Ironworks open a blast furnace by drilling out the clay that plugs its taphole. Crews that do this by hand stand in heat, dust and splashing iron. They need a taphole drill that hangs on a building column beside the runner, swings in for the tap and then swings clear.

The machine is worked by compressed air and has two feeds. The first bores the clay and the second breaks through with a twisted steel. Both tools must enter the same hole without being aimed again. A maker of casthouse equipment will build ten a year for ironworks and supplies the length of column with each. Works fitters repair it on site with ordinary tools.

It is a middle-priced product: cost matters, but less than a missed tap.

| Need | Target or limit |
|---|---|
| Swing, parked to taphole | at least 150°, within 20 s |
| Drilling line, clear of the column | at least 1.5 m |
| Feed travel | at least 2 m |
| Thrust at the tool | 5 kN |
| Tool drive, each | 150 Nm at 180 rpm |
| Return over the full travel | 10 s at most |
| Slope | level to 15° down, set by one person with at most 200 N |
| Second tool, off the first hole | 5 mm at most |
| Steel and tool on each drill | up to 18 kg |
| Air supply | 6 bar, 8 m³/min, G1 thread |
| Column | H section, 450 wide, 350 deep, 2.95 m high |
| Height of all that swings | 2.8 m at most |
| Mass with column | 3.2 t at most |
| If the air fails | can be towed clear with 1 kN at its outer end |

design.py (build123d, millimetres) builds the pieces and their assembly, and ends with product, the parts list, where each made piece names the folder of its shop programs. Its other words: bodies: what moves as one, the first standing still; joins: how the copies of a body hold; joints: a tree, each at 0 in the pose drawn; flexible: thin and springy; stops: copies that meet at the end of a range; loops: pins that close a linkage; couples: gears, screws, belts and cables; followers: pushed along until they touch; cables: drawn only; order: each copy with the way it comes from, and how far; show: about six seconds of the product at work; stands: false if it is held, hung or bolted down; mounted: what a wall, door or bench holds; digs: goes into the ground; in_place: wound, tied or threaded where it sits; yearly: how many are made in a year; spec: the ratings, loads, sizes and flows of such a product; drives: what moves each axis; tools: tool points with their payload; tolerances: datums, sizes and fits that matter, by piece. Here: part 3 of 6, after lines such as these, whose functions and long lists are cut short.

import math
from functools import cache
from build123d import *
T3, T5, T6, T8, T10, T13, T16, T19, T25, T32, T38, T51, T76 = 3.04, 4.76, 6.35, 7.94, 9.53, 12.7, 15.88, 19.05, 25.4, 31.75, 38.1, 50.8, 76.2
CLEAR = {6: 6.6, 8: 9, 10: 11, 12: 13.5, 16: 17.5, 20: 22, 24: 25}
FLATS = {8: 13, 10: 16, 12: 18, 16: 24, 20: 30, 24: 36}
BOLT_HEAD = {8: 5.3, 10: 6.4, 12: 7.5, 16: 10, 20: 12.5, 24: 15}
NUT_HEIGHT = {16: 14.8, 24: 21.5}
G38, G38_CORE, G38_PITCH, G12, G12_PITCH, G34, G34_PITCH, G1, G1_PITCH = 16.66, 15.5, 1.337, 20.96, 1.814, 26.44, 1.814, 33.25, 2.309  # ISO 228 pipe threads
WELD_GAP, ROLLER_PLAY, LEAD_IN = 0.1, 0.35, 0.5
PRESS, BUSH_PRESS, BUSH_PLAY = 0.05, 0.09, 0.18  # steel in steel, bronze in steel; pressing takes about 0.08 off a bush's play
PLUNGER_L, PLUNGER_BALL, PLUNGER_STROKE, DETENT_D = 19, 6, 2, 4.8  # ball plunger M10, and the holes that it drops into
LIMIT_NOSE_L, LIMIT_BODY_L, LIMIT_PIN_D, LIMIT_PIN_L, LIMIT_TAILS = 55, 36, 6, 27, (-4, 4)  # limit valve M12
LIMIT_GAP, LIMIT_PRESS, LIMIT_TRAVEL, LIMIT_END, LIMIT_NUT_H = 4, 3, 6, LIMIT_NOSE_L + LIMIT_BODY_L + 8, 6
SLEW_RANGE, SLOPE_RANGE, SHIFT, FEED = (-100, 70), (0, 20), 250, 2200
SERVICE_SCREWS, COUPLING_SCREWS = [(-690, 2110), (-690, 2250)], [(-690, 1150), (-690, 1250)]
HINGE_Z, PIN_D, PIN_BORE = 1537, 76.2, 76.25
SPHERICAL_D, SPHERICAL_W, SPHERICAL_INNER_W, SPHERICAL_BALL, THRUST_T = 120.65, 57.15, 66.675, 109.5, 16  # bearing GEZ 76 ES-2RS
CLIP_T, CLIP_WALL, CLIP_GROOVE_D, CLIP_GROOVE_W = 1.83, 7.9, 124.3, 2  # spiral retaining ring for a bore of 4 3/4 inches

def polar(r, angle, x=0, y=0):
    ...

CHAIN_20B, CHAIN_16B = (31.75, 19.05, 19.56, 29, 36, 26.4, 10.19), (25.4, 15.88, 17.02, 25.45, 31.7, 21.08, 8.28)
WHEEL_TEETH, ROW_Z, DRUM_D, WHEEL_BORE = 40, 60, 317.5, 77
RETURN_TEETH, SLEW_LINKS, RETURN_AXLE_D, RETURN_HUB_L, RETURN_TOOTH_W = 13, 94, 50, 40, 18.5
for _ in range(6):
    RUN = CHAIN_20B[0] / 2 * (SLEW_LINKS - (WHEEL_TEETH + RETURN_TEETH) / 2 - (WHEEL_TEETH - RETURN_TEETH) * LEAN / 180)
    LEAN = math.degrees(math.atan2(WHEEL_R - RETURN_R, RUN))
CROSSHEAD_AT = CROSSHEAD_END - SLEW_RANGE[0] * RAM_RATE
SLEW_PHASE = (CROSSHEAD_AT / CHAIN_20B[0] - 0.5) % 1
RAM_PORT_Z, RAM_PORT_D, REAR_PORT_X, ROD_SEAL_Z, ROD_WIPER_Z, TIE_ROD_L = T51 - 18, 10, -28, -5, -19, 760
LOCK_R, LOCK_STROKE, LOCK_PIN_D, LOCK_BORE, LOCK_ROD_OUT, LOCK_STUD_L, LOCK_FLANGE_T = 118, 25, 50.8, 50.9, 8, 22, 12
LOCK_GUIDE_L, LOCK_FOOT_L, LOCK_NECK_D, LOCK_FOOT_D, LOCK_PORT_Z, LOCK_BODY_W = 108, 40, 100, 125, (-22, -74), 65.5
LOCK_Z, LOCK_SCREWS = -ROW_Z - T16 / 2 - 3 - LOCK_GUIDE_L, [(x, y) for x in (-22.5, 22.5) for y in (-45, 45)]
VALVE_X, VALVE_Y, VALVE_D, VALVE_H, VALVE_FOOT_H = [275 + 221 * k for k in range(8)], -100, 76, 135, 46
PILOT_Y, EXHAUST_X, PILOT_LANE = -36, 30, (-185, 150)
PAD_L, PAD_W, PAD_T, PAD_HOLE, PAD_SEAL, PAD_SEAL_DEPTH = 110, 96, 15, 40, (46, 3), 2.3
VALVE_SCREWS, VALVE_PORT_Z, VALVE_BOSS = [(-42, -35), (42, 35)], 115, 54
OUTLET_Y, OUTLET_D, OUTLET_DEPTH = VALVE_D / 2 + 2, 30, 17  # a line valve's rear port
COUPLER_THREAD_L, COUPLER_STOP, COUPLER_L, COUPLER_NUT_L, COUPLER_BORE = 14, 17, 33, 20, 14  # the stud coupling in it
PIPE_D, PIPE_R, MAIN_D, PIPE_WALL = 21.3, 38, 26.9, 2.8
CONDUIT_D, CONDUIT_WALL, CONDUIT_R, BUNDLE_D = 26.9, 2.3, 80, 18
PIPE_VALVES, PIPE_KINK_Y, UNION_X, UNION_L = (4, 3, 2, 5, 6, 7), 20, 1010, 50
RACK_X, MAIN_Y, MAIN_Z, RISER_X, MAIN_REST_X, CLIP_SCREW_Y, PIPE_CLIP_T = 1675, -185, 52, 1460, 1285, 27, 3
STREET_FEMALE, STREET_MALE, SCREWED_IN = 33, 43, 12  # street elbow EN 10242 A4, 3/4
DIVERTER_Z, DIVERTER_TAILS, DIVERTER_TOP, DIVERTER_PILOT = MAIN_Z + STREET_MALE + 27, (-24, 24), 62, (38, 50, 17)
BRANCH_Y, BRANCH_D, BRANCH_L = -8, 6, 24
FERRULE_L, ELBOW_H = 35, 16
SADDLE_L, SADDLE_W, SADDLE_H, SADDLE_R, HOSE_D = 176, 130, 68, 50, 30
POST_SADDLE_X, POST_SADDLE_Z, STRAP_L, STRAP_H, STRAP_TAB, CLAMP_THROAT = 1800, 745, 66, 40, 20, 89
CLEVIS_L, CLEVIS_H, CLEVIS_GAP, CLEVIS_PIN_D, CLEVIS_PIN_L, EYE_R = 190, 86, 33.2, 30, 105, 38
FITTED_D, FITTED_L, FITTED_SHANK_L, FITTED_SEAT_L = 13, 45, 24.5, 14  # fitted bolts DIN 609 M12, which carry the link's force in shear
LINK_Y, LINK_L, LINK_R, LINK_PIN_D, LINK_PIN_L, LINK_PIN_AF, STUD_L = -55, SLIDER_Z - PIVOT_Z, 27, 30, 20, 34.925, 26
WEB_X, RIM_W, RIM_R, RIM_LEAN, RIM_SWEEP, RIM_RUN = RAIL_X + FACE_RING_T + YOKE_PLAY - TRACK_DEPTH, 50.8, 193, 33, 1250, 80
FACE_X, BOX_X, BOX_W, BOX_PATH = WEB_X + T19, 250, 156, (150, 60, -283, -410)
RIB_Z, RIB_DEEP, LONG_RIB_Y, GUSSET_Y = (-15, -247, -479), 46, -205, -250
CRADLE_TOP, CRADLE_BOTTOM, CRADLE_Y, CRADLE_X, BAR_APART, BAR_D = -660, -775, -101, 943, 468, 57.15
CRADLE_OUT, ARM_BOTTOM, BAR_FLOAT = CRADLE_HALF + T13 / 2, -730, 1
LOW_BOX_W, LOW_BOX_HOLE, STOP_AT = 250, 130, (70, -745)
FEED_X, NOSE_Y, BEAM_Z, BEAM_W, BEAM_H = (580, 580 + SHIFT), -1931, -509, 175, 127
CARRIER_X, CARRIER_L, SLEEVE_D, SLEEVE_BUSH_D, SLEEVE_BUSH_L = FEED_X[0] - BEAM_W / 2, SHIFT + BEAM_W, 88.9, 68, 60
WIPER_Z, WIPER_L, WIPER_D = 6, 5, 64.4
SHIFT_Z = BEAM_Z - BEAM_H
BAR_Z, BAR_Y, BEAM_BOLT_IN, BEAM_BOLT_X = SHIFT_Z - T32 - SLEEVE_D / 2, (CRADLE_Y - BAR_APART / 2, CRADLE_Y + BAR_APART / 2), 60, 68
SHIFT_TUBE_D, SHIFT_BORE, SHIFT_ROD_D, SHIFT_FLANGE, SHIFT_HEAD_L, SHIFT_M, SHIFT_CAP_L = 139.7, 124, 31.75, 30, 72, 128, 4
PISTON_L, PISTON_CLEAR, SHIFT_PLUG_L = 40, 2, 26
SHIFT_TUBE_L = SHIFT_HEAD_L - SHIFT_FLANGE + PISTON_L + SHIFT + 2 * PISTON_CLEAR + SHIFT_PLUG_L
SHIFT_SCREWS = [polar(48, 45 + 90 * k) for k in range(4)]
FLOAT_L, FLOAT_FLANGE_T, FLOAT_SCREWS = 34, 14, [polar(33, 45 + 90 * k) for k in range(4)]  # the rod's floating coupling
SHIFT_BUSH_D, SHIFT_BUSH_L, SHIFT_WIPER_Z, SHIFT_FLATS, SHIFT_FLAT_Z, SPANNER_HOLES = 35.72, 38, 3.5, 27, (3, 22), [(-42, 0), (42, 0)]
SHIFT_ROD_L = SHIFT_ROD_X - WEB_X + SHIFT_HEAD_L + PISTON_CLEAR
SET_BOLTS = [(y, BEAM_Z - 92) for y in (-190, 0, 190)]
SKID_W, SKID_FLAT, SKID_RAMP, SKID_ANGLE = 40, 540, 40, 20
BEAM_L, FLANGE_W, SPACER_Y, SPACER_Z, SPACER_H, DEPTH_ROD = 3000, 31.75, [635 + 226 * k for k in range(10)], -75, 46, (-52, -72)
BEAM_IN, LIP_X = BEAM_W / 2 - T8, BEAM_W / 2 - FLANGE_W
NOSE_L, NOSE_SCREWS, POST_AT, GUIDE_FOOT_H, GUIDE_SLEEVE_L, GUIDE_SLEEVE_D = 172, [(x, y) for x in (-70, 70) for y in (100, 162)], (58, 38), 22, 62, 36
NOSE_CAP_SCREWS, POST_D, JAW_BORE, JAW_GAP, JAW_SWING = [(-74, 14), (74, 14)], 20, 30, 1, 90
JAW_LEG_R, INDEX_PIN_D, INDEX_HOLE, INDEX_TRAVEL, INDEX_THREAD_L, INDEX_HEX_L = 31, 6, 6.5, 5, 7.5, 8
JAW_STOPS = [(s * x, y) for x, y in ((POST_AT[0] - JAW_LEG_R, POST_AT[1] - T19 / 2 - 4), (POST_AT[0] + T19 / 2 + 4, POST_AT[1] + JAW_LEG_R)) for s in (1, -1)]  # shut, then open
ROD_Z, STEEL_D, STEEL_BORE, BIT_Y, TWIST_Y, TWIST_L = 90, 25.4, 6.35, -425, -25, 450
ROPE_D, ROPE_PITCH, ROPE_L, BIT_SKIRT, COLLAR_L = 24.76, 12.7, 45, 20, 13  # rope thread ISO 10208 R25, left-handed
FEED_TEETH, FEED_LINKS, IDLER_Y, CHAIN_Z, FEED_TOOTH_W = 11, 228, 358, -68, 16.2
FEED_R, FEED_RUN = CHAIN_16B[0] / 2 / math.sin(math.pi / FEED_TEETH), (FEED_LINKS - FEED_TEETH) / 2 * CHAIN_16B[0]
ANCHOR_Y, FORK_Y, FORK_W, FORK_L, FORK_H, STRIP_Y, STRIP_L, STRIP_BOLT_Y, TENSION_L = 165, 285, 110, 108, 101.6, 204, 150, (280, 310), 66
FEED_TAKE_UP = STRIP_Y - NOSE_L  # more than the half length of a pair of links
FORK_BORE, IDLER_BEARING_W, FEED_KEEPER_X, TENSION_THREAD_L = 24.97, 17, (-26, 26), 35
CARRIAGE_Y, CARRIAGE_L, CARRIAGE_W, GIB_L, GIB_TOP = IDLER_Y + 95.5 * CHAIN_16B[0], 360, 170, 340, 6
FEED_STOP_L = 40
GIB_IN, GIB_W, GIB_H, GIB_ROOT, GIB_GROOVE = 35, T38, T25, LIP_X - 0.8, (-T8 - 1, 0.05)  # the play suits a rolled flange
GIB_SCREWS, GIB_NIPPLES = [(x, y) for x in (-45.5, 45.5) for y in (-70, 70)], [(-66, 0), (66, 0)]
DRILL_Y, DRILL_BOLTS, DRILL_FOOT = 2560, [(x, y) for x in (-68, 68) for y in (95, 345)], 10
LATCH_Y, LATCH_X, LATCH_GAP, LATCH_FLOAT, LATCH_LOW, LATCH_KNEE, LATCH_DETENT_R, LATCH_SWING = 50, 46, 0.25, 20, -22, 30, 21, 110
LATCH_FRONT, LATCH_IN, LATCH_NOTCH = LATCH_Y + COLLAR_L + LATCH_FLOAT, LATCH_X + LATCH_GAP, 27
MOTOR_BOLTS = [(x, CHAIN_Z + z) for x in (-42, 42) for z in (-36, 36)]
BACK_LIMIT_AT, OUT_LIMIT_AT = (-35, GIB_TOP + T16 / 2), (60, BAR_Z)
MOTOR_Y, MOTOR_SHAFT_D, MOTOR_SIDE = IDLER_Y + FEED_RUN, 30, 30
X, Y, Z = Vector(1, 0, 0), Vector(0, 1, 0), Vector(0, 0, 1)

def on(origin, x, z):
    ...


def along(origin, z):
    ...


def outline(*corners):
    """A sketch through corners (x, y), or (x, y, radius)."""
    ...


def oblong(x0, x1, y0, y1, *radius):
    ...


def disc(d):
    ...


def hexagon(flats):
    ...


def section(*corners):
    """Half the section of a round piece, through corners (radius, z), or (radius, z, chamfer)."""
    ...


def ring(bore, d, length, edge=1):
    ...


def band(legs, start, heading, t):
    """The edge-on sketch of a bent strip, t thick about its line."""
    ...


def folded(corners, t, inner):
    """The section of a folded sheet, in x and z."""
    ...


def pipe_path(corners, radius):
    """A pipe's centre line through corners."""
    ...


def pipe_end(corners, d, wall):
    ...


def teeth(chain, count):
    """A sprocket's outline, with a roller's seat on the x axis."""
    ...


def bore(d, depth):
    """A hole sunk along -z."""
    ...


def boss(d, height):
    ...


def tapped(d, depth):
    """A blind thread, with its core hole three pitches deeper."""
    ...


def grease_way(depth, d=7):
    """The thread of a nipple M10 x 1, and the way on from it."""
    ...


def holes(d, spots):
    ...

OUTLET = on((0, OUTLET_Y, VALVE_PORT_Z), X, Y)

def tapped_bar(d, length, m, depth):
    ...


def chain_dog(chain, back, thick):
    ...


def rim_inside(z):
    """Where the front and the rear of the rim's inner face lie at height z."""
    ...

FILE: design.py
def cross_rib(k):
    z = RIB_Z[k]
    front, rear = rim_inside(z + T10 / 2)
    with BuildPart() as p:
        extrude(oblong(0, RIM_W if k == 2 else RIB_DEEP, front + WELD_GAP, rear - WELD_GAP if k == 2 else -BOX_W / 2), T10)
    return p.part


@cache
def make_yoke_top_rib():
    return cross_rib(0)


@cache
def make_yoke_middle_rib():
    return cross_rib(1)


@cache
def make_yoke_shelf():
    return cross_rib(2)


@cache
def make_yoke_long_rib():
    with BuildPart() as p:
        extrude(oblong(0, RIB_DEEP - 6, 0, RIB_Z[0] - RIB_Z[1] - T10), T10)
    return p.part


@cache
def make_yoke_gusset():
    with BuildPart() as p:
        extrude(outline((0, 0), (RIB_DEEP, 0), (RIB_DEEP, 6), (6, 70), (0, 70)), T10)
    return p.part


@cache
def make_cradle_arm():
    with BuildPart() as p:
        extrude(oblong(FACE_X, CRADLE_X, ARM_BOTTOM, CRADLE_TOP), T13)
    return p.part


FLOOR_EDGE = ARM_BOTTOM - T6 / math.sqrt(2)
FLOOR_HALF = CRADLE_OUT - FLOOR_EDGE + CRADLE_BOTTOM
FLOOR_FOLD = [(-CRADLE_OUT, FLOOR_EDGE), (-FLOOR_HALF, CRADLE_BOTTOM), (FLOOR_HALF, CRADLE_BOTTOM), (CRADLE_OUT, FLOOR_EDGE)], T6, 14


@cache
def make_cradle_floor():  # it takes the drills' thrust from the cradle's end to the yoke
    with BuildPart() as p:
        extrude(Pos(0, -FACE_X, 0) * folded(*FLOOR_FOLD), CRADLE_X - FACE_X, dir=-Y)
        holes(40, [(y + NOSE_Y - CRADLE_Y, -x - s * BEAM_BOLT_X, CRADLE_BOTTOM) for x in FEED_X for s in (-1, 1) for y in BEAM_BOLT_Y])  # for a socket
        holes(30, [(y - CRADLE_Y, -CARRIER_X - CARRIER_L / 2, CRADLE_BOTTOM) for y in BAR_Y])  # for a grease gun
    return p.part


def cradle_end_plan():
    rear = [(CRADLE_OUT, CRADLE_TOP), *FLOOR_FOLD[0][:1:-1]]
    return Pos(CRADLE_Y, 0) * outline(*rear, *[(-y, z) for y, z in rear[::-1]])


def bar_slot():
    return Pos(BAR_Y[0], BAR_Z) * SlotCenterToCenter(2 * BAR_FLOAT, BAR_D + 0.1, mode=Mode.PRIVATE).face()


@cache
def make_cradle_end():
    slot = bar_slot()
    with BuildPart() as p:  # the rear bar guides the carrier; the front one finds its place in a slot
        extrude(cradle_end_plan(), T16)
        extrude(slot, T16, mode=Mode.SUBTRACT)
        holes(BAR_D + 0.1, [(BAR_Y[1], BAR_Z)])
        holes(16, [STOP_AT])
    return p.part


@cache
def make_cross_bar():
    return tapped_bar(BAR_D, CRADLE_X + T16 + 0.5 - FACE_X, 24, 40)


@cache
def make_carrier_sleeve():
    r, seat, raw = SLEEVE_D / 2, SLEEVE_BUSH_D / 2, SLEEVE_D / 2 - T13
    with BuildPart() as p:
        revolve(section((seat, 0, 1), (r, 0), (r, CARRIER_L), (seat, CARRIER_L, 1), (seat, CARRIER_L - SLEEVE_BUSH_L), (raw, CARRIER_L - SLEEVE_BUSH_L), (raw, SLEEVE_BUSH_L), (seat, SLEEVE_BUSH_L)), Axis.Z)
        with Locations(along((0, -r, CARRIER_L / 2), -Y)):  # for a grease nipple
            bore(10, 9)
            bore(9, r)
    return p.part


@cache
def make_carrier_bush():
    inner, outer, groove = (BAR_D + BUSH_PLAY + 0.05) / 2, (SLEEVE_BUSH_D + BUSH_PRESS) / 2, WIPER_D / 2
    with BuildPart() as p:
        revolve(section((inner, 0, 1), (outer, 0, 1), (outer, SLEEVE_BUSH_L, 1), (inner, SLEEVE_BUSH_L, 1), (inner, WIPER_Z + WIPER_L), (groove, WIPER_Z + WIPER_L), (groove, WIPER_Z), (inner, WIPER_Z)), Axis.Z)
    return p.part


@cache
def make_beam_seat():
    with BuildPart() as p:
        extrude(oblong(-CARRIER_L / 2, CARRIER_L / 2, -25, BEAM_BOLT_IN + 22), T32)
        holes(CLEAR[12], [(s * SHIFT / 2 + x, BEAM_BOLT_IN) for s in (-1, 1) for x in (-BEAM_BOLT_X, BEAM_BOLT_X)])
    return p.part


SKID_FOLD = [polar(SKID_RAMP, 180 + SKID_ANGLE, -SKID_FLAT / 2), (-SKID_FLAT / 2, 0), (SKID_FLAT / 2, 0), polar(SKID_RAMP, -SKID_ANGLE, SKID_FLAT / 2)], T3, 10


@cache
def make_chain_skid():  # the slack strand of a feed chain rides over the seats on it
    with BuildPart() as p:
        extrude(folded(*SKID_FOLD), SKID_W / 2, both=True)
    return p.part


def carrier_cheek(screws, limits=()):
    half, top, ear = BAR_APART / 2, BEAM_Z - 62, BEAM_Z - 88
    front = [(half, top, 4), (half, ear), (half + 55, ear, 6), (half + 55, BAR_Z - 23, 6), (half + 26, BAR_Z - 52, 6)]
    with BuildPart() as p:
        extrude(outline(*front, *[(-c[0], *c[1:]) for c in front[::-1]]), T13)
        holes(SLEEVE_BUSH_D + 4, [(-half, BAR_Z), (half, BAR_Z)])
        holes(10, screws)
        for at in limits:
            holes(12, [at])
    return p.part


@cache
def make_inner_cheek():
    return carrier_cheek([(y, SHIFT_Z + z) for y, z in FLOAT_SCREWS])


@cache
def make_outer_cheek():
    return carrier_cheek(SET_BOLTS, [OUT_LIMIT_AT])


@cache
def make_shift_head():
    r, spigot, rod, root = SHIFT_TUBE_D / 2, SHIFT_BORE / 2 - 0.05, SHIFT_ROD_D / 2 + 0.22, SHIFT_BORE / 2 - 4.2
    bush, seat = SHIFT_BUSH_D / 2, SHIFT_HEAD_L - SHIFT_BUSH_L
    with BuildPart() as p:
        revolve(section((rod, 0, 1), (r, 0, 1), (r, SHIFT_FLANGE), (SHIFT_M / 2 - 1.7, SHIFT_FLANGE), (SHIFT_M / 2 - 1.7, SHIFT_FLANGE + 4), (SHIFT_M / 2, SHIFT_FLANGE + 4), (SHIFT_M / 2, 48, 1.5), (spigot, 48),
                        (spigot, 60), (root, 60), (root, 66), (spigot, 66), (spigot, SHIFT_HEAD_L, 1), (bush, SHIFT_HEAD_L, 1), (bush, seat), (rod, seat),
                        (rod, 17), (18.85, 17), (18.85, 12.5), (rod, 12.5), (rod, SHIFT_WIPER_Z + 5), (19.25, SHIFT_WIPER_Z + 5), (19.25, SHIFT_WIPER_Z), (rod, SHIFT_WIPER_Z)), Axis.Z)
        with Locations(*[along((x, y, 0), -Z) for x, y in SHIFT_SCREWS]):
            tapped(12, 21)
        with Locations(along((r, 0, SHIFT_FLANGE / 2), X)):
            bore(G38, 12)
            bore(G38_CORE, 32)
        with Locations((46, 0, SHIFT_HEAD_L)):
            bore(10, SHIFT_HEAD_L - SHIFT_FLANGE / 2)
    return p.part


@cache
def make_shift_tube():
    r, inner, m = SHIFT_TUBE_D / 2, SHIFT_BORE / 2, SHIFT_M / 2
    with BuildPart() as p:
        revolve(section((m, 0), (r, 0), (r, SHIFT_TUBE_L), (inner, SHIFT_TUBE_L), (inner, 26), (m - 1.08, 24), (m + 0.2, 24), (m + 0.2, 19), (m, 19)), Axis.Z)
    return p.part


@cache
def make_shift_cap():  # a long plug, welded at its outer end: the piston stays 28 from the seam
    plug, rim = SHIFT_BORE / 2 - 0.04, SHIFT_TUBE_D / 2 - 4.5
    with BuildPart() as p:
        revolve(section((0, -SHIFT_PLUG_L), (plug, -SHIFT_PLUG_L, 1), (plug, 0), (rim, 0), (rim, SHIFT_CAP_L, 0.5), (0, SHIFT_CAP_L)), Axis.Z)
        Hole(G38_CORE / 2)
        with Locations((0, 0, SHIFT_CAP_L)):
            bore(G38, 12)
        with Locations(*[(*at, SHIFT_CAP_L) for at in SPANNER_HOLES]):  # for a pin spanner
            bore(8, 10)
    return p.part

@cache
def make_shift_piston():
    r, root, half = SHIFT_BORE / 2 - 0.08, SHIFT_BORE / 2 - 4.2, PISTON_L / 2
    with BuildPart() as p:
        revolve(section((10, 0), (r, 0, 1), (r, half - 3), (root, half - 3), (root, half + 3), (r, half + 3), (r, PISTON_L, 1), (10, PISTON_L)), Axis.Z)
        with Locations(*[(*at, PISTON_L) for at in SPANNER_HOLES]):  # for a pin spanner
            bore(8, 10)
    return p.part


@cache
def make_shift_rod():
    r, end = SHIFT_ROD_D / 2, SHIFT_ROD_L
    with BuildPart() as p:
        revolve(section((0, -STUD_L), (10, -STUD_L, 1.5), (10, -4), (8.2, -4), (8.2, 0), (r, 0, 1), (r, end, 1), (8.2, end), (8.2, end + 5), (10, end + 5), (10, end + 36, 1.5), (0, end + 36)), Axis.Z)
        for s in (-1, 1):  # spanner flats
            extrude(Plane.XZ * oblong(s * SHIFT_FLATS / 2, s * SHIFT_ROD_D, *SHIFT_FLAT_Z), r, both=True, mode=Mode.SUBTRACT)
    return p.part


# ---- Feeds ----

BEAM_BOLT_Y = (BAR_Y[0] + BEAM_BOLT_IN - NOSE_Y, BAR_Y[1] - BEAM_BOLT_IN - NOSE_Y)


def beam_channel(hand):
    back, lip, inner = hand * BEAM_W / 2, hand * LIP_X, hand * BEAM_IN
    with BuildPart() as p:
        extrude(Plane.XZ.offset(-T8) * outline((lip, 0), (back, 0), (back, -BEAM_H), (lip, -BEAM_H), (lip, T8 - BEAM_H), (inner, T8 - BEAM_H), (inner, -T8), (lip, -T8)), BEAM_L - T8, dir=Y)
        with Locations(*[spot for spot in NOSE_SCREWS if spot[0] * hand > 0]):
            bore(8, T8)
        with Locations(NOSE_CAP_SCREWS[hand > 0]):
            bore(6, T8)
        with Locations(*[(hand * BEAM_BOLT_X, y) for y in STRIP_BOLT_Y]):
            bore(8, T8)
        with Locations(*[along((hand * BEAM_BOLT_X, y, -BEAM_H), -Z) for y in BEAM_BOLT_Y]):
            bore(CLEAR[12], T8)
        holes(25, [along((back, IDLER_Y, CHAIN_Z), X)])
    return p.part


@cache
def make_right_channel():
    return beam_channel(1)


@cache
def make_left_channel():
    return beam_channel(-1)


@cache
def make_beam_pad():
    with BuildPart() as p:
        extrude(oblong(BEAM_BOLT_X - BEAM_IN, BEAM_IN - BEAM_BOLT_X, -20, 20, 2), T13)
        Hole(6)
    return p.part


@cache
def make_feed_stop():
    with BuildPart() as p:
        extrude(oblong(-11, 11, -FEED_STOP_L, 0, 2), T5)
    return p.part


@cache
def make_nose_plate():
    with BuildPart() as p:
        extrude(oblong(-BEAM_W / 2, BEAM_W / 2, -BEAM_H, 0), T8)
    return p.part


@cache
def make_beam_spacer():
    with BuildPart() as p:
        extrude(oblong(-BEAM_IN, BEAM_IN, SPACER_Z - SPACER_H / 2, SPACER_Z + SPACER_H / 2), T10)
        holes(16, [DEPTH_ROD])
    return p.part


@cache
def make_stay_rod():
    with BuildPart() as p:
        boss(T16, SPACER_Y[-1] - SPACER_Y[0] + 200)
    return p.part


@cache
def make_anchor_plate():
    with BuildPart() as p:
        extrude(oblong(-BEAM_IN, BEAM_IN, CHAIN_Z - 42, CHAIN_Z + 42), T19)
        holes(CLEAR[20], [(0, CHAIN_Z)])
    return p.part


@cache
def make_motor_plate():
    with BuildPart() as p:
        extrude(oblong(-BEAM_W / 2, BEAM_W / 2, -BEAM_H - 12, BACK_LIMIT_AT[1] + 14, 3), T16)
        with BuildSketch():
            with Locations((0, CHAIN_Z + FEED_R)):
                RectangleRounded(42, 34, 5)
            with Locations((0, -BEAM_H - 12)):  # open below, for the slack strand
                RectangleRounded(42, 84, 5)
        extrude(amount=T16, mode=Mode.SUBTRACT)
        holes(CLEAR[12], MOTOR_BOLTS)
        holes(12, [BACK_LIMIT_AT])
    return p.part


@cache
def make_nose_cover():
    with BuildPart() as p:
        extrude(oblong(-BEAM_W / 2, BEAM_W / 2, 0, NOSE_L, 3), T6)
        holes(CLEAR[8], NOSE_SCREWS)
        holes(CLEAR[6], NOSE_CAP_SCREWS)
        holes(8, JAW_STOPS)
    return p.part


GUIDE_TOP, DETENT_Z = GUIDE_FOOT_H + GUIDE_SLEEVE_L + 0.3, GUIDE_FOOT_H + GUIDE_SLEEVE_L / 2


@cache
def make_guide_post():  # the dome nut seats on its shoulder, and leaves the sleeve free
    r = POST_D / 2 - 0.04
    with BuildPart() as p:
        revolve(section((0, 0), (22, 0), (22, GUIDE_FOOT_H, 2), (r, GUIDE_FOOT_H), (r, GUIDE_TOP, 0.3), (6.5, GUIDE_TOP), (6.5, GUIDE_TOP + 3.15), (8, GUIDE_TOP + 3.15), (8, GUIDE_TOP + 16, 1), (0, GUIDE_TOP + 16)), Axis.Z)
        with Locations(along((0, 0, 0), -Z)):
            bore(8, DETENT_Z + 4)
        with Locations(along((22, 0, GUIDE_FOOT_H / 2), X)):
            grease_way(22, 6)
        with Locations(*[along((*polar(r, a), DETENT_Z), polar(1, a)) for a in (-JAW_SWING, 0, JAW_SWING)]):  # the latch's pin goes into these, and the grease leaves by them
            bore(INDEX_HOLE, r)
    return p.part


@cache
def make_guide_sleeve():
    with BuildPart() as p:
        revolve(ring(POST_D, GUIDE_SLEEVE_D, GUIDE_SLEEVE_L, 0.5), Axis.Z)
        with Locations(along((GUIDE_SLEEVE_D / 2, 0, GUIDE_SLEEVE_L / 2), X)):
            bore(10, GUIDE_SLEEVE_D / 2)
    return p.part


@cache
def make_guide_jaw():  # its latch is pulled to swing it to the rear and free the steel; drilling presses its leg on the stop pin
    out, low, toe = POST_AT[0] - GUIDE_SLEEVE_D / 2, T6 + GUIDE_FOOT_H + 6 - ROD_Z, T6 + 2 - ROD_Z
    with BuildPart() as p:
        extrude(outline((JAW_GAP, low + 22), (20, low + 22), (20, toe), (34, toe), (34, low), (out, low), (out, 12), (24, 30), (JAW_GAP, 30)), T19)
        Hole(JAW_BORE / 2)
    return p.part


FORK_FOLD = [(T8 - FORK_W / 2, T8 - FORK_L), (T8 - FORK_W / 2, 0), (FORK_W / 2 - T8, 0), (FORK_W / 2 - T8, T8 - FORK_L)], T8, 12


@cache
def make_idler_fork():
    with BuildPart() as p:
        extrude(folded(*FORK_FOLD), FORK_H, dir=-Y)
        holes(FORK_BORE, [along((0, CHAIN_Z, FORK_Y + T8 - IDLER_Y), X)])
        holes(CLEAR[20], [(0, CHAIN_Z)])
    return p.part


@cache
def make_fork_strip():
    first, last = STRIP_BOLT_Y[0] - 5 - STRIP_Y, STRIP_BOLT_Y[1] + FEED_TAKE_UP - STRIP_Y
    with BuildPart() as p:
        extrude(oblong(-19.5, 19.5, 0, STRIP_L, 2), T6)
        with BuildSketch():
            with Locations((0, (first + last) / 2)):
                SlotCenterToCenter(last - first, CLEAR[8], rotation=90)
        extrude(amount=T6, mode=Mode.SUBTRACT)
    return p.part


@cache
def make_tension_sleeve():
    with BuildPart() as p:
        revolve(section((10, 0), (22, 0, 2), (22, TENSION_L, 1), (11, TENSION_L), (11, TENSION_THREAD_L), (10, TENSION_THREAD_L)), Axis.Z)
    return p.part


@cache
def make_idler_axle():
    with BuildPart() as p:
        revolve(section((0, 0), (12.505, 0, 1), (12.505, FORK_W - 1, 1), (0, FORK_W - 1)), Axis.Z)
    return p.part


IDLER_SPACER_L = (FORK_W - IDLER_BEARING_W) / 2 - T8 - 0.1


@cache
def make_idler_spacer():
    with BuildPart() as p:
        revolve(section((12.6, 0), (14.8, 0), (14.8, 0.5), (20, 0.5), (20, IDLER_SPACER_L, 0.5), (12.6, IDLER_SPACER_L)), Axis.Z)  # its shoulder guides the bearing's outer ring
    return p.part


@cache
def make_carriage_plate():
    with BuildPart() as p:
        extrude(oblong(-CARRIAGE_W / 2, CARRIAGE_W / 2, -CARRIAGE_L / 2, CARRIAGE_L / 2, 6), T16)
        holes(CLEAR[12], GIB_SCREWS)  # wide, so that the gibs are set to the beam and follow its wear
        holes(10, GIB_NIPPLES)
        holes(CLEAR[8], [(x, 0) for x in FEED_KEEPER_X])
        holes(12, [(x, y + DRILL_Y - CARRIAGE_Y) for x, y in DRILL_BOLTS])
    return p.part


@cache
def make_carriage_dog():
    return chain_dog(CHAIN_16B, CHAIN_Z + FEED_R - GIB_TOP, T13)


@cache
def make_feed_keeper():  # it holds the chain up in the teeth of the dog
    side_x, slot, floor = GIB_IN - 1.5, CHAIN_16B[4] / 2 + 3, CHAIN_Z + FEED_R - CHAIN_16B[5] / 2 - 2
    right = [(slot, floor), (slot, GIB_TOP), (side_x, GIB_TOP), (side_x, floor - 10, 5)]
    with BuildPart() as p:
        extrude(outline(*right, *[(-c[0], *c[1:]) for c in right[::-1]]), T19)
        with Locations(*[along((x, GIB_TOP, T19 / 2), Y) for x in FEED_KEEPER_X]):
            tapped(8, 17)
    return p.part


@cache
def make_carriage_gib():
    half = GIB_L / 2
    with BuildPart() as p:
        extrude(Pos(0, 0, GIB_TOP) * oblong(GIB_IN, GIB_IN + GIB_W, -half, half), -GIB_H)
        extrude(Plane.XZ * oblong(GIB_ROOT, GIB_IN + GIB_W, *GIB_GROOVE), half, both=True, mode=Mode.SUBTRACT)
        holes(10, [spot for spot in GIB_SCREWS if spot[0] > 0])
        with Locations((*GIB_NIPPLES[1], GIB_TOP)):  # it leads the grease onto the flange
            bore(6, GIB_TOP)
    return p.part


@cache
def make_rod_latch():  # the collar of the steel floats behind it, so that idle blows die away before they reach it
    with BuildPart() as p:
        with BuildSketch():
            Circle(LATCH_IN)
            add(oblong(-LATCH_IN, LATCH_IN, -LATCH_IN, 0))
            add(oblong(-LATCH_IN, LATCH_IN, -LATCH_IN, LATCH_LOW), mode=Mode.SUBTRACT)
            with Locations((0, -LATCH_NOTCH / 2)):
                SlotCenterToCenter(LATCH_NOTCH, LATCH_NOTCH, rotation=90, mode=Mode.SUBTRACT)
        extrude(amount=T16)
    return p.part


@cache
def make_latch_arm():
    end = LATCH_FRONT + T16
    with BuildPart() as p:
        extrude(outline((LATCH_LOW, LATCH_LOW, 20), (end, LATCH_LOW), (end, 8), (LATCH_KNEE, -LATCH_LOW), (LATCH_LOW, -LATCH_LOW, 20)), T10)
        Hole(6.05)
        holes(10, [(LATCH_DETENT_R, 0)])
    return p.part


# ---- Bought parts ----

def hex_head(flats, height, edge):
    extrude(hexagon(flats), height)
    revolve(section((0, 0), (flats / 2, 0), (flats / math.sqrt(3) + 0.01, edge), (flats / math.sqrt(3) + 0.01, height - edge), (flats / 2, height), (0, height)), Axis.Z, mode=Mode.INTERSECT)


def shank(d, length):
    revolve(section((0, 0), (d / 2, 0), (d / 2, -length, 0.6), (0, -length)), Axis.Z)


@cache
def make_bolt(d, length):
    with BuildPart() as p:
        hex_head(FLATS[d], BOLT_HEAD[d], FLATS[d] * 0.06)
        shank(d, length)
    return p.part


@cache
def make_fitted_bolt():
    with BuildPart() as p:
        add(make_bolt(12, FITTED_L))
        shank(FITTED_D, FITTED_SHANK_L)
    return p.part


@cache
def make_cap_screw(d, length):
    with BuildPart() as p:
        boss({6: 10, 8: 13}[d], d)
        extrude(Pos(0, 0, d) * hexagon({6: 5, 8: 6}[d]), -0.55 * d, mode=Mode.SUBTRACT)
        shank(d, length)
    return p.part


@cache
def make_shoulder_screw(d, length, m, thread):
    with BuildPart() as p:
        boss(d - 0.05, length)
        with Locations((0, 0, length)):
            boss(1.5 * d, 0.7 * d)
        extrude(Pos(0, 0, length + 0.7 * d) * hexagon(d / 2), -0.44 * d, mode=Mode.SUBTRACT)
        shank(m, thread)
    return p.part


@cache
def make_nut(d, flats=None, height=None):
    with BuildPart() as p:
        hex_head(flats or FLATS[d], height or NUT_HEIGHT[d], (flats or FLATS[d]) * 0.06)
        Hole(d / 2)
    return p.part


@cache
def make_dome_nut():
    with BuildPart() as p:
        hex_head(FLATS[16], 12.8, 1.49)
        with Locations((0, 0, 12.8)):
            boss(22.8, 7.8)
        with Locations((0, 0, 20.6)):
            Sphere(11.4)
        with Locations((0, 0, 19.2)):
            bore(16, 19.2)
    return p.part


@cache
def make_stud(d, length):
    with BuildPart() as p:
        shank(d, length)
    return p.part


@cache
def make_dowel(d, length):
    with BuildPart() as p:
        revolve(section((0, 0), (d / 2, 0, d / 10), (d / 2, length, d / 10), (0, length)), Axis.Z)
    return p.part


@cache
def make_ring(inner, outer, height):
    with BuildPart() as p:
        boss(outer, height)
        Hole(inner / 2)
    return p.part


@cache
def make_o_ring(inner, cord):
    with BuildPart() as p:
        Torus((inner + cord) / 2, cord / 2)
    return p.part


@cache
def make_key(w, h, length):
    with BuildPart() as p:
        with BuildSketch(Plane.YZ):
            SlotOverall(length, w, rotation=90)
        extrude(amount=h)
    return p.part


@cache
def make_clevis_pin():
    r = CLEVIS_PIN_D / 2 - 0.05
    with BuildPart() as p:
        revolve(section((0, 8), (22, 8, 2), (22, 0), (r, 0), (r, 1 - CLEVIS_H, 1), (12, 1 - CLEVIS_H), (12, -CLEVIS_PIN_L, 1.5), (0, -CLEVIS_PIN_L)), Axis.Z)
        extrude(oblong(-18, 18, -22, 22), CLEVIS_PIN_L, both=True, mode=Mode.INTERSECT)
        with Locations((0, 0, 8)):
            grease_way(11 + CLEVIS_H / 2, 5)
        holes(4, [along((0, 0, -CLEVIS_H / 2), Y)])
    return p.part


@cache
def make_grease_nipple():
    with BuildPart() as p:
        extrude(hexagon(11), 3)
        revolve(section((1, -5.5), (5, -5.5), (5, 1), (2.9, 3), (2.4, 6), (3.25, 8), (2.2, 10.5), (1, 10.5)), Axis.Z)
    return p.part


@cache
def make_hose_fitting(d, thread, flats, hose, clear):
    r = hose / 2 + 1.5
    with BuildPart() as p:
        extrude(hexagon(flats), 7)
        revolve(section((0, -thread), (d / 2, -thread), (d / 2, 8), (r, 8, 1), (r, FERRULE_L, 1), (0, FERRULE_L)), Axis.Z)
        Hole(clear / 2)
    return p.part


@cache
def make_speed_fitting():
    with BuildPart() as p:
        add(make_hose_fitting(G38, 8, 22, 22, 10))
        with Locations(*[along((s * 11, 0, 15), s * X) for s in (-1, 1)]):  # one screw throttles the way in, the other the way out
            boss(10, 12)
    return p.part


@cache
def make_soft_start_elbow():  # it lets air in through its needle until the chamber has 4 bar, and then opens fully
    with BuildPart() as p:
        extrude(hexagon(22), 3)
        revolve(section((0, -8), (G38 / 2, -8), (G38 / 2, 3), (13, 3), (13, 40, 2), (4, 40), (4, 48), (0, 48)), Axis.Z)
        revolve(along((0, 0, ELBOW_H), X) * section((0, 0), (7.5, 0), (7.5, 14), (12.5, 14), (12.5, FERRULE_L, 1), (0, FERRULE_L)), Axis((0, 0, ELBOW_H), X))
        with Locations((0, 0, ELBOW_H + 5)):
            bore(RAM_PORT_D, ELBOW_H + 13)
        with Locations(along((FERRULE_L, 0, ELBOW_H), X)):
            bore(RAM_PORT_D - 1, FERRULE_L)
    return p.part


@cache
def make_street_elbow():  # its socket points along x, its male end along z
    corners = [(STREET_FEMALE - 2, 0, 0), (0, 0, 0), (0, 0, STREET_MALE - SCREWED_IN - 3)]
    passage = [(STREET_FEMALE, 0, 0), (0, 0, 0), (0, 0, STREET_MALE)]
    with BuildPart() as p:
        sweep(along(corners[0], X) * disc(31), pipe_path(corners, 17))
        with Locations(along((STREET_FEMALE, 0, 0), -X)):
            boss(36, SCREWED_IN + 2)
        with Locations(corners[-1]):
            boss(G34, SCREWED_IN + 3)
        sweep(along(passage[0], X) * disc(20), pipe_path(passage, 17), mode=Mode.SUBTRACT)
        with Locations(along(passage[0], X)):
            bore(G34, SCREWED_IN + 1)
    return p.part


@cache
def make_pipe_clip():  # DIN 1596, about the foot of the pipe
    t, r = PIPE_CLIP_T, (MAIN_D + PIPE_CLIP_T) / 2
    legs = [(36 - r - 1.5 * t, 1.5 * t, -90), (MAIN_D / 2 - 2 * t, r, 170), (1, 0, 0)]
    with BuildPart() as p:
        extrude(Plane.YZ * band(legs, (36, t / 2), 180, t), 12.5, both=True)
        holes(CLEAR[6], [(0, CLIP_SCREW_Y)])
    return p.part


@cache
def make_branch_nipple():
    with BuildPart() as p:
        revolve(section((2, -PIPE_WALL), (BRANCH_D / 2 - 0.02, -PIPE_WALL), (BRANCH_D / 2 - 0.02, 0), (5.5, 0), (5.5, BRANCH_L, 0.5), (2, BRANCH_L)), Axis.Z)
    return p.part


@cache
def make_pipe_fitting():
    with BuildPart() as p:
        revolve(section((PIPE_D / 2 + 0.05, -10), (13.5, -10, 1), (13.5, 6), (12.5, 8), (12.5, FERRULE_L, 1), (5, FERRULE_L), (5, 0), (PIPE_D / 2 + 0.05, 0)), Axis.Z)
    return p.part


@cache
def make_pipe_coupling():  # its nut closes a ring on the pipe, which grips and seals it
    with BuildPart() as p:
        hex_head(32, 9, 1)
        revolve(section((0, -COUPLER_THREAD_L), (G12 / 2, -COUPLER_THREAD_L, 1), (G12 / 2, 0), (15, 0), (15, COUPLER_STOP), (0, COUPLER_STOP)), Axis.Z)
        add(Pos(0, 0, COUPLER_L - COUPLER_NUT_L) * make_nut(PIPE_D, 36, COUPLER_NUT_L))
        Hole(COUPLER_BORE / 2)
    return p.part


@cache
def make_pipe_union():
    inner, socket, half = PIPE_D / 2 - PIPE_WALL, PIPE_D / 2 + 0.05, UNION_L / 2
    with BuildPart() as p:
        extrude(hexagon(32), 9, both=True)
        Cylinder(13.5, UNION_L)
        Hole(inner)
        with Locations((0, 0, half), along((0, 0, -half), -Z)):
            bore(2 * socket, half - 2)
    return p.part


@cache
def make_limit_valve():  # the end of its threaded nose lies on z = 0
    with BuildPart() as p:
        boss(12, LIMIT_NOSE_L)
        extrude(Pos(0, 0, LIMIT_NOSE_L) * hexagon(15), LIMIT_BODY_L)
        with Locations(*[(x, 0, LIMIT_NOSE_L + LIMIT_BODY_L) for x in LIMIT_TAILS]):
            boss(6, LIMIT_END - LIMIT_NOSE_L - LIMIT_BODY_L)
        with Locations(along((0, 0, 0), -Z)):
            bore(LIMIT_PIN_D + 0.06, LIMIT_PIN_L - LIMIT_GAP - LIMIT_PRESS + LIMIT_TRAVEL)
    return p.part


@cache
def make_limit_plunger():  # about its tip
    with BuildPart() as p:
        boss(LIMIT_PIN_D, LIMIT_PIN_L)
        fillet(p.edges().group_by(Axis.Z)[0], LIMIT_PIN_D / 2 - 0.5)
    return p.part


@cache
def make_jaw_latch():  # its hexagon seats on z = 0
    with BuildPart() as p:
        extrude(hexagon(12), INDEX_HEX_L)
        shank(10, INDEX_THREAD_L)
        Hole(INDEX_PIN_D / 2 + 0.03)
    return p.part


@cache
def make_jaw_latch_pin():
    r, tip, knob = INDEX_PIN_D / 2, -INDEX_THREAD_L - INDEX_TRAVEL, INDEX_HEX_L + 0.05
    with BuildPart() as p:
        revolve(section((0, tip), (r, tip, 0.5), (r, knob), (5, knob), (5, knob + 5), (8, knob + 8), (8, knob + 13, 1), (0, knob + 13)), Axis.Z)
    return p.part


@cache
def make_pilot_coupling():
    apart = COUPLING_SCREWS[1][1] - COUPLING_SCREWS[0][1]
    with BuildPart() as p:
        extrude(oblong(-40, 40, -18, apart + 18, 6), 8)
        extrude(Pos(0, 0, 8) * oblong(-35, 35, 22, apart - 22, 8), 50)
        with Locations((0, apart / 2, 58)):
            boss(30, 25)
        with Locations(along((35, apart / 2, 33), X)):
            boss(44, 22)
        holes(CLEAR[10], [(0, 0), (0, apart)])
    return p.part


@cache
def make_circlip():  # DIN 471 50 x 2, sprung into its groove
    inner, lug, gap = 23.5, 6.9, 6.3
    with BuildPart() as p:
        with BuildSketch():
            with Locations((0, 1)):
                Circle(inner + 4.1)
            add(oblong(-gap / 2 - 5, gap / 2 + 5, -inner - lug, -inner / 2))
            Circle(inner + lug, mode=Mode.INTERSECT)
            Circle(inner, mode=Mode.SUBTRACT)
            add(oblong(-gap / 2, gap / 2, -2 * inner, 0), mode=Mode.SUBTRACT)
        extrude(amount=2)
        holes(2.5, [(s * (gap + 5) / 2, -27.3) for s in (-1, 1)])
    return p.part


@cache
def make_hub_circlip():
    with BuildPart() as p:
        boss(CLIP_GROOVE_D, CLIP_T)
        Hole(CLIP_GROOVE_D / 2 - CLIP_WALL)
        extrude(oblong(-8, 8, -CLIP_GROOVE_D, 0), CLIP_T, mode=Mode.SUBTRACT)
    return p.part


@cache
def make_spherical_outer():
    with BuildPart() as p:
        revolve(Pos(0, 0, -SPHERICAL_W / 2) * ring(PIN_D, SPHERICAL_D, SPHERICAL_W), Axis.Z)
        Sphere(SPHERICAL_BALL / 2 + 0.04, mode=Mode.SUBTRACT)
        with Locations(along((SPHERICAL_D / 2, 0, 0), X)):
            bore(5, SPHERICAL_D / 2)
    return p.part


@cache
def make_spherical_inner():
    with BuildPart() as p:
        Sphere(SPHERICAL_BALL / 2)
        revolve(Pos(0, 0, -SPHERICAL_INNER_W / 2) * ring(PIN_D, SPHERICAL_D, SPHERICAL_INNER_W), Axis.Z, mode=Mode.INTERSECT)
    return p.part


@cache
def make_plunger_body():  # its face lies on z = 0
    r = PLUNGER_BALL / 2
    lip = 0.12 * r
    mouth = math.sqrt(r ** 2 - (r - PLUNGER_STROKE - lip) ** 2) + 0.02
    with BuildPart() as p:
        revolve(section((0, -PLUNGER_L), (5, -PLUNGER_L, 0.8), (5, 0, 0.8), (mouth, 0), (mouth, -lip), (r + 0.05, -lip), (r + 0.05, -lip - 0.6 * PLUNGER_L), (0, -lip - 0.6 * PLUNGER_L)), Axis.Z)
        extrude(Pos(0, 0, -PLUNGER_L) * oblong(-6, 6, -0.8, 0.8), 2, mode=Mode.SUBTRACT)
    return p.part


@cache
def make_plunger_ball():
    with BuildPart() as p:
        with Locations((0, 0, PLUNGER_STROKE - PLUNGER_BALL / 2)):
            Sphere(PLUNGER_BALL / 2)
    return p.part


@cache
def make_floating_coupling():
    with BuildPart() as p:
        revolve(section((0, 0), (45, 0, 1), (45, FLOAT_FLANGE_T, 1), (0, FLOAT_FLANGE_T)), Axis.Z)
        extrude(hexagon(30), FLOAT_L)
        holes(CLEAR[10], FLOAT_SCREWS)
        with Locations((0, 0, FLOAT_L)):
            bore(20, STUD_L + 3)
    return p.part


@cache
def make_grommet(d, lip):
    r = d / 2
    with BuildPart() as p:
        revolve(section((r - 5, -T10 - 3, 2), (r + lip, -T10 - 3, 1), (r + lip, -T10), (r, -T10), (r, 0), (r + lip, 0), (r + lip, 3, 1), (r - 5, 3, 2)), Axis.Z)
    return p.part


@cache
def make_conduit_sleeve():
    r, inner = CONDUIT_D / 2 - 0.4, BUNDLE_D / 2
    with BuildPart() as p:
        revolve(section((r, -20), (r + 4, -20, 1), (r + 4, 0), (inner + 2.5, 14), (inner, 14), (inner, 0), (r, 0)), Axis.Z)
    return p.part


@cache
def make_thrust_race(bearing, inner):
    outer, high, thick, race, ball, _ = bearing
    with BuildPart() as p:
        boss(outer, thick)
        Hole(inner / 2)
        with Locations((0, 0, high / 2)):
            Torus(race, ball / 2 + 0.03, mode=Mode.SUBTRACT)
    return p.part


@cache
def make_thrust_balls(bearing):
    *_, race, ball, count = bearing
    with BuildPart() as p:
        Cylinder(race + ball / 2 - 0.3, 2)
        Hole(race - ball / 2 + 0.3)
        with PolarLocations(race, count):
            Sphere(ball / 2, rotation=(0, 0, 90))
    return p.part


@cache
def make_sprocket(chain, count, width, bore_d, hub_d=0, hub_l=0, key=0):
    with BuildPart() as p:
        extrude(teeth(chain, count), width / 2, both=True)
        if hub_d:
            with Locations((0, 0, -width / 2)):
                boss(hub_d, hub_l)
        Hole(bore_d / 2)
        if key:
            extrude(oblong(0, bore_d / 2 + 3.3, -key / 2, key / 2), hub_l, both=True, mode=Mode.SUBTRACT)
    return p.part


def roller_chain(chain, first, second, links, run, tight, phase=0, early=0, aside=0):
    """A closed chain whose upper strand leaves the first sprocket at the origin, along x, and seats `early` pitches before the top of the second."""
    pitch, roller, inner_w, link_w, outer_w, high, pin_d = chain
    r1, r2 = (pitch / 2 / math.sin(math.pi / n) for n in (first, second))
    lean, straight = math.degrees(math.atan2(r1 - r2, run)), run / pitch
    wrap = second * (0.5 - lean / 180)

    def pin(s):
        if s < straight - early:
            return Vector(*polar(r2, 90 + early * 360 / second, run, -r2)) * (s / (straight - early))
        if s < straight + wrap:
            return Vector(*polar(r2, 90 - (s - straight) * 360 / second, run, -r2))
        if s < 2 * straight + wrap:
            return Vector(*polar((s - straight - wrap) * pitch, 180 + 2 * lean, *polar(r2, 2 * lean - 90, run, -r2)))
        return Vector(*polar(r1, 2 * lean - 90 - (s - 2 * straight - wrap) * 360 / first, 0, -r1))

    def link(k):
        """The links under tension are drawn up against the teeth."""
        taut = any(low <= k + phase <= high for low, high in tight(straight, wrap))
        start = k + phase - ROLLER_PLAY / pitch * taut
        a, b = pin(start % links), pin((start + 1) % links)
        return Location((a + b) / 2 + Z * aside * taut, (0, 0, math.degrees(math.atan2(b.Y - a.Y, b.X - a.X))))

    with BuildPart() as inner:
        with BuildSketch():
            SlotCenterToCenter(pitch, high)
        extrude(amount=link_w / 2, both=True)
        Box(3 * pitch, 2 * high, inner_w, mode=Mode.SUBTRACT)
        with GridLocations(pitch, 0, 2, 1):
            Cylinder(roller / 2, inner_w)
            Hole(pin_d / 2 + 0.4)
    with BuildPart() as outer:
        with BuildSketch(Plane.XY.offset(link_w / 2 + 0.4), Plane.XY.offset(-outer_w / 2 - 0.4)):
            SlotCenterToCenter(pitch, high - 2)
        extrude(amount=(outer_w - link_w) / 2)
        with GridLocations(pitch, 0, 2, 1):
            Cylinder(pin_d / 2, outer_w + 3)
    return Part(Compound([solid.moved(link(k)) for k in range(links) for solid in (inner, outer)[k % 2].part.solids()]).wrapped)


@cache
def make_slew_chain():
    return roller_chain(CHAIN_20B, WHEEL_TEETH, RETURN_TEETH, SLEW_LINKS, RUN, lambda run, wrap: [(CROSSHEAD_AT / CHAIN_20B[0] - 2, run), (run + wrap + 2, 2 * run + wrap + 0.5)], SLEW_PHASE)


@cache
def make_feed_chain():
    return roller_chain(CHAIN_16B, FEED_TEETH, FEED_TEETH, FEED_LINKS, FEED_RUN, lambda run, wrap: [(0, run), (2 * run + wrap, FEED_LINKS)], early=0.55, aside=0.35)


@cache
def make_lock_cylinder():  # ISO 21287, with a front flange whose face lies on z = 0
    half, head = LOCK_BODY_W / 2, LOCK_FLANGE_T + 15
    with BuildPart() as p:
        extrude(oblong(-half, half, -55, 55, 4), -LOCK_FLANGE_T)
        extrude(oblong(-half, half, -half, half, 7), -LOCK_FLANGE_T - 70)
        holes(CLEAR[8], LOCK_SCREWS)
        bore(16.06, head)
        with Locations((0, 0, -head)):
            bore(50, LOCK_STROKE + 20)
        with Locations(*[along((half, 0, z), X) for z in LOCK_PORT_Z]):
            bore(9.7, 6)
    return p.part


@cache
def make_lock_cylinder_rod():
    top = -LOCK_FLANGE_T - 15 - LOCK_STROKE
    with BuildPart() as p:
        revolve(section((0, top - 20), (24.97, top - 20), (24.97, top), (8, top), (8, LOCK_ROD_OUT), (6, LOCK_ROD_OUT), (6, LOCK_ROD_OUT + LOCK_STUD_L, 0.8), (0, LOCK_ROD_OUT + LOCK_STUD_L)), Axis.Z)
    return p.part


@cache
def make_valve(front=False, tails=False):  # heights from the deck
    r = VALVE_D / 2
    with BuildPart() as p:
        extrude(Pos(0, 0, PAD_T) * oblong(-54, 54, -46, 46, 5), VALVE_FOOT_H - PAD_T)
        revolve(section((0, PAD_T), (r, PAD_T), (r, VALVE_H, 4), (0, VALVE_H)), Axis.Z)
        holes(CLEAR[8], VALVE_SCREWS)
        with Locations(along((0, PILOT_Y, PAD_T), -Z)):
            bore(4, 12)
        with Locations(along((0, 0, PAD_T), -Z)):
            bore(18, 25)
        with Locations(along((0, -r - 2, 93), Y)):
            boss(30, 8)
        with Locations(along((0, -r - 2, 93), -Y)):
            bore(20, 16)
        if front:
            with Locations(along((0, -VALVE_BOSS, MAIN_Z), Y)):
                boss(38, VALVE_BOSS - 30)
            with Locations(along((0, -VALVE_BOSS, MAIN_Z), -Y)):
                bore(G34, SCREWED_IN + 3)
        elif tails:
            with Locations(*[along((x, 25, 85), Y) for x in (-14, 14)]):
                boss(14, 40)
            with Locations(*[along((x, 30, 60), Y) for x in (-8, 8)]):
                boss(6, 30)
            with Locations(along((EXHAUST_X, PILOT_Y, PAD_T), -Z)):
                bore(13, 16)
        else:
            extrude(OUTLET * disc(OUTLET_D), -8)
            with Locations(OUTLET):  # ISO 228 G1/2
                bore(G12, OUTLET_DEPTH)
    return p.part


@cache
def make_drill_diverter():  # about the middle of its spool, which lies along y with the pilot piston at the rear
    inlet = DIVERTER_Z - MAIN_Z - STREET_MALE + SCREWED_IN
    with BuildPart() as p:
        revolve(Rot(-90, 0, 0) * section((0, -65), (23, -65, 4), (23, 65, 4), (0, 65)), Axis.Y)
        extrude(hexagon(36), -inlet)
        for y in DIVERTER_TAILS:
            revolve(Pos(0, y, 0) * section((0, 0), (13, 0), (13, 28), (17, 28, 1), (17, DIVERTER_TOP, 1), (0, DIVERTER_TOP)), Axis((0, y, 0), Z))
        with Locations(along(DIVERTER_PILOT, -X)):
            boss(10, 32)
        with Locations(along((0, 0, -inlet), -Z)):
            bore(G34, SCREWED_IN + 3)
    return p.part


@cache
def make_service_unit():
    apart = SERVICE_SCREWS[1][1] - SERVICE_SCREWS[0][1]
    with BuildPart() as p:
        extrude(oblong(-30, 30, -20, apart + 20, 6), 8)
        extrude(Pos(0, 0, 8) * oblong(-110, 110, 40, 105, 10), 90)
        with Locations(*[along((x, 40, 55), -Y) for x in (-66, 66)]):
            boss(76, 170)
        with Locations((-85, 72, 98), (85, 72, 98)):
            boss(26, 40)
        extrude(Pos(0, 0, 98) * oblong(-60, 60, 62, 82, 8), 8)
        holes(CLEAR[10], [(0, 0), (0, apart)])
    return p.part

@cache
def make_screw_clamp():
    top = SADDLE_H + STRAP_H
    with BuildPart() as p:
        extrude(Pos(0, 0, -235) * oblong(-11, 11, -3.5, 3.5), 235 + top + 14)
        extrude(Plane.XZ * outline((-13, top + 2), (CLAMP_THROAT - 12, top + 2), (CLAMP_THROAT - 12, top), (CLAMP_THROAT + 12, top), (CLAMP_THROAT + 12, top + 7), (-13, top + 16)), 8, both=True)
        extrude(Plane.XZ * outline((-15, -62), (15, -62), (CLAMP_THROAT - 12, -50), (CLAMP_THROAT + 12, -50), (CLAMP_THROAT + 12, -26), (-15, -26)), 9, both=True)
        with Locations((CLAMP_THROAT, 0, -26)):
            bore(12, 24)
    return p.part


@cache
def make_clamp_spindle():
    under = SADDLE_H - T5
    with BuildPart() as p:
        revolve(section((0, -185), (13, -185, 5), (13, -85), (9, -72), (6, -72), (6, under, 1), (0, under)), Axis.Z)
    return p.part


@cache
def make_feed_motor():
    """About its output shaft: x to the rear, y up, z along the shaft."""
    face, low = BEAM_L + T16 - MOTOR_Y, -142
    with BuildPart() as p:
        extrude(Plane.YZ.offset(face) * oblong(-70, 72, -BEAM_W / 2, BEAM_W / 2, 8), 22)
        extrude(Plane.YZ.offset(face) * oblong(-62, 62, -22, 22, 5), 22, mode=Mode.SUBTRACT)
        extrude(Pos(0, 0, MOTOR_SIDE) * outline((face + 22, 70), (76, 70, 70), (76, low, 20), (face + 22, low)), BEAM_W / 2 - MOTOR_SIDE)
        with Locations((0, 0, BEAM_W / 2)):
            boss(84, 5)
        revolve(on((0, low, 28), Y, X) * section((0, 120), (34, 120, 6), (34, 85), (56, 80), (56, -70), (68, -76), (68, -130, 4), (62, -130), (62, -205), (68, -205), (68, -230), (62, -230),
                                                (62, -265, 8), (42, -280), (42, -355, 8), (0, -355)), Axis((0, low, 28), X))
        with Locations(*[along((x, low, 0), -Z) for x in (-300, -335)]):
            boss(14, 50)
        with Locations((0, 0, MOTOR_SIDE + 45)):
            bore(MOTOR_SHAFT_D + 0.06, 45)
        with Locations(*[along((face, z - CHAIN_Z, x), -X) for x, z in MOTOR_BOLTS]):
            bore(12, 21)
    return p.part


@cache
def make_motor_shaft():
    with BuildPart() as p:
        revolve(section((0, -FEED_TOOTH_W / 2 + 0.5), (MOTOR_SHAFT_D / 2 - 0.005, -FEED_TOOTH_W / 2 + 0.5, 1), (MOTOR_SHAFT_D / 2 - 0.005, 26), (19, 26), (19, MOTOR_SIDE - 0.1),
                        (MOTOR_SHAFT_D / 2, MOTOR_SIDE - 0.1), (MOTOR_SHAFT_D / 2, MOTOR_SIDE + 44.9), (0, MOTOR_SIDE + 44.9)), Axis.Z)
        extrude(Pos(0, 0, -4) * oblong(0, MOTOR_SHAFT_D / 2 + 3, -3.98, 3.98), 28)  # key DIN 6885
        with Locations(along((0, 0, -FEED_TOOTH_W / 2 + 0.5), -Z)):
            bore(12, 26)
    return p.part


def drill_inlet(hand):
    return [(hand * 45, 370, 58), (hand * 118, 370, 58), (hand * 138, 300, 30)]


@cache
def make_rock_drill(hand):
    """About the chuck's face: y to the rear. The outer drill has a handle."""
    sole = GIB_TOP + T16 - ROD_Z
    with BuildPart() as p:
        revolve(Rot(-90, 0, 0) * section((0, 2), (33, 2, 2), (33, 14), (40, 18), (40, 32), (36, 36), (36, 100), (44, 115), (56, 115, 3), (56, 140, 3), (48, 140), (48, 225), (52, 230), (52, 320),
                                         (57, 322), (57, 345), (52, 350), (52, 405, 12), (25, 420), (0, 420)), Axis.Y)
        for y in (115, 322):
            extrude(Plane.XZ.offset(-y) * oblong(-80, 80, -17, 17, 15), 24, dir=Y)
        with Locations(*[along((x, 92, 0), Y) for x in (-64, 64)]):
            boss(15, 266)
        for x, y in ((x, y) for x in (-64, 64) for y in (99, 346)):
            extrude(Plane.XZ.offset(-y) * Pos(x, 0) * hexagon(24), 16, dir=Y)
        with Locations(along((-50, 370, 58), X)):
            boss(50, 100)
        extrude(Pos(0, 0, 20) * oblong(-30, 30, 235, 385, 14), 46)
        with Locations(along((0, 215, 0), (1, 0, 1))):
            boss(42, 68)
        with Locations(along((48, 215, 48), (1, 0, 1))):
            bore(28, 14)
        sweep(pipe_end(drill_inlet(hand), 28, 5), pipe_path(drill_inlet(hand), 35))
        extrude(pipe_end(drill_inlet(hand)[::-1], 37, 4.6), 38)  # the hose's ferrule
        with Locations(along((-hand * 48, 370, 58), (-hand, 0, 0))):
            boss(26, 16)
        with Locations(along((-hand * 57, 370, 58), (-hand * 0.25, 0.3, 1))):
            boss(12, 70)
        if hand > 0:
            grip = [(-30, 400, 20), (-45, 470, 95), (45, 470, 95), (30, 400, 20)]
            sweep(Plane(grip[0], z_dir=Vector(grip[1]) - Vector(grip[0])) * disc(20), pipe_path(grip, 24))
        for y in {y for _, y in DRILL_BOLTS}:
            extrude(Pos(0, y, sole) * oblong(-82, 82, -16, 16, 8), DRILL_FOOT)
            extrude(Pos(0, y, sole) * oblong(-24, 24, -14, 14, 6), 45)
        with Locations(*[(x, y, sole + DRILL_FOOT) for x, y in DRILL_BOLTS]):
            bore(CLEAR[12], DRILL_FOOT)
        with Locations(along((-LATCH_X, LATCH_Y, 0), X)):
            boss(2 * LATCH_DETENT_R + 12, 2 * LATCH_X)
        with Locations(*[along((LATCH_X, *polar(LATCH_DETENT_R, 180 - a, LATCH_Y)), X) for a in (0, LATCH_SWING)]):
            bore(DETENT_D, 3)
        with Locations(*[along((s * LATCH_X, LATCH_Y, 0), (s, 0, 0)) for s in (-1, 1)]):
            bore(10, 17)
        with Locations(along((0, 0, 0), -Y)):
            bore(48.06, 120.1)
    return p.part


@cache
def make_drill_chuck():
    with BuildPart() as p:
        boss(48, 120)
        extrude(hexagon(25.5), 108, mode=Mode.SUBTRACT)  # ISO 723 shank 25 x 108
    return p.part


def drill_steel(length):
    """A forged shank ISO 723 25 x 108 and its rod, about the chuck's face."""
    extrude(hexagon(25.4), 107)
    revolve(section((0, 0), (21, 0, 2), (21, -COLLAR_L, 2), (STEEL_D / 2, -COLLAR_L), (STEEL_D / 2, -length), (0, -length)), Axis.Z)


BORING_L, BREAKING_L = DRILL_Y - BIT_Y - BIT_SKIRT - 2, DRILL_Y - TWIST_Y + 20
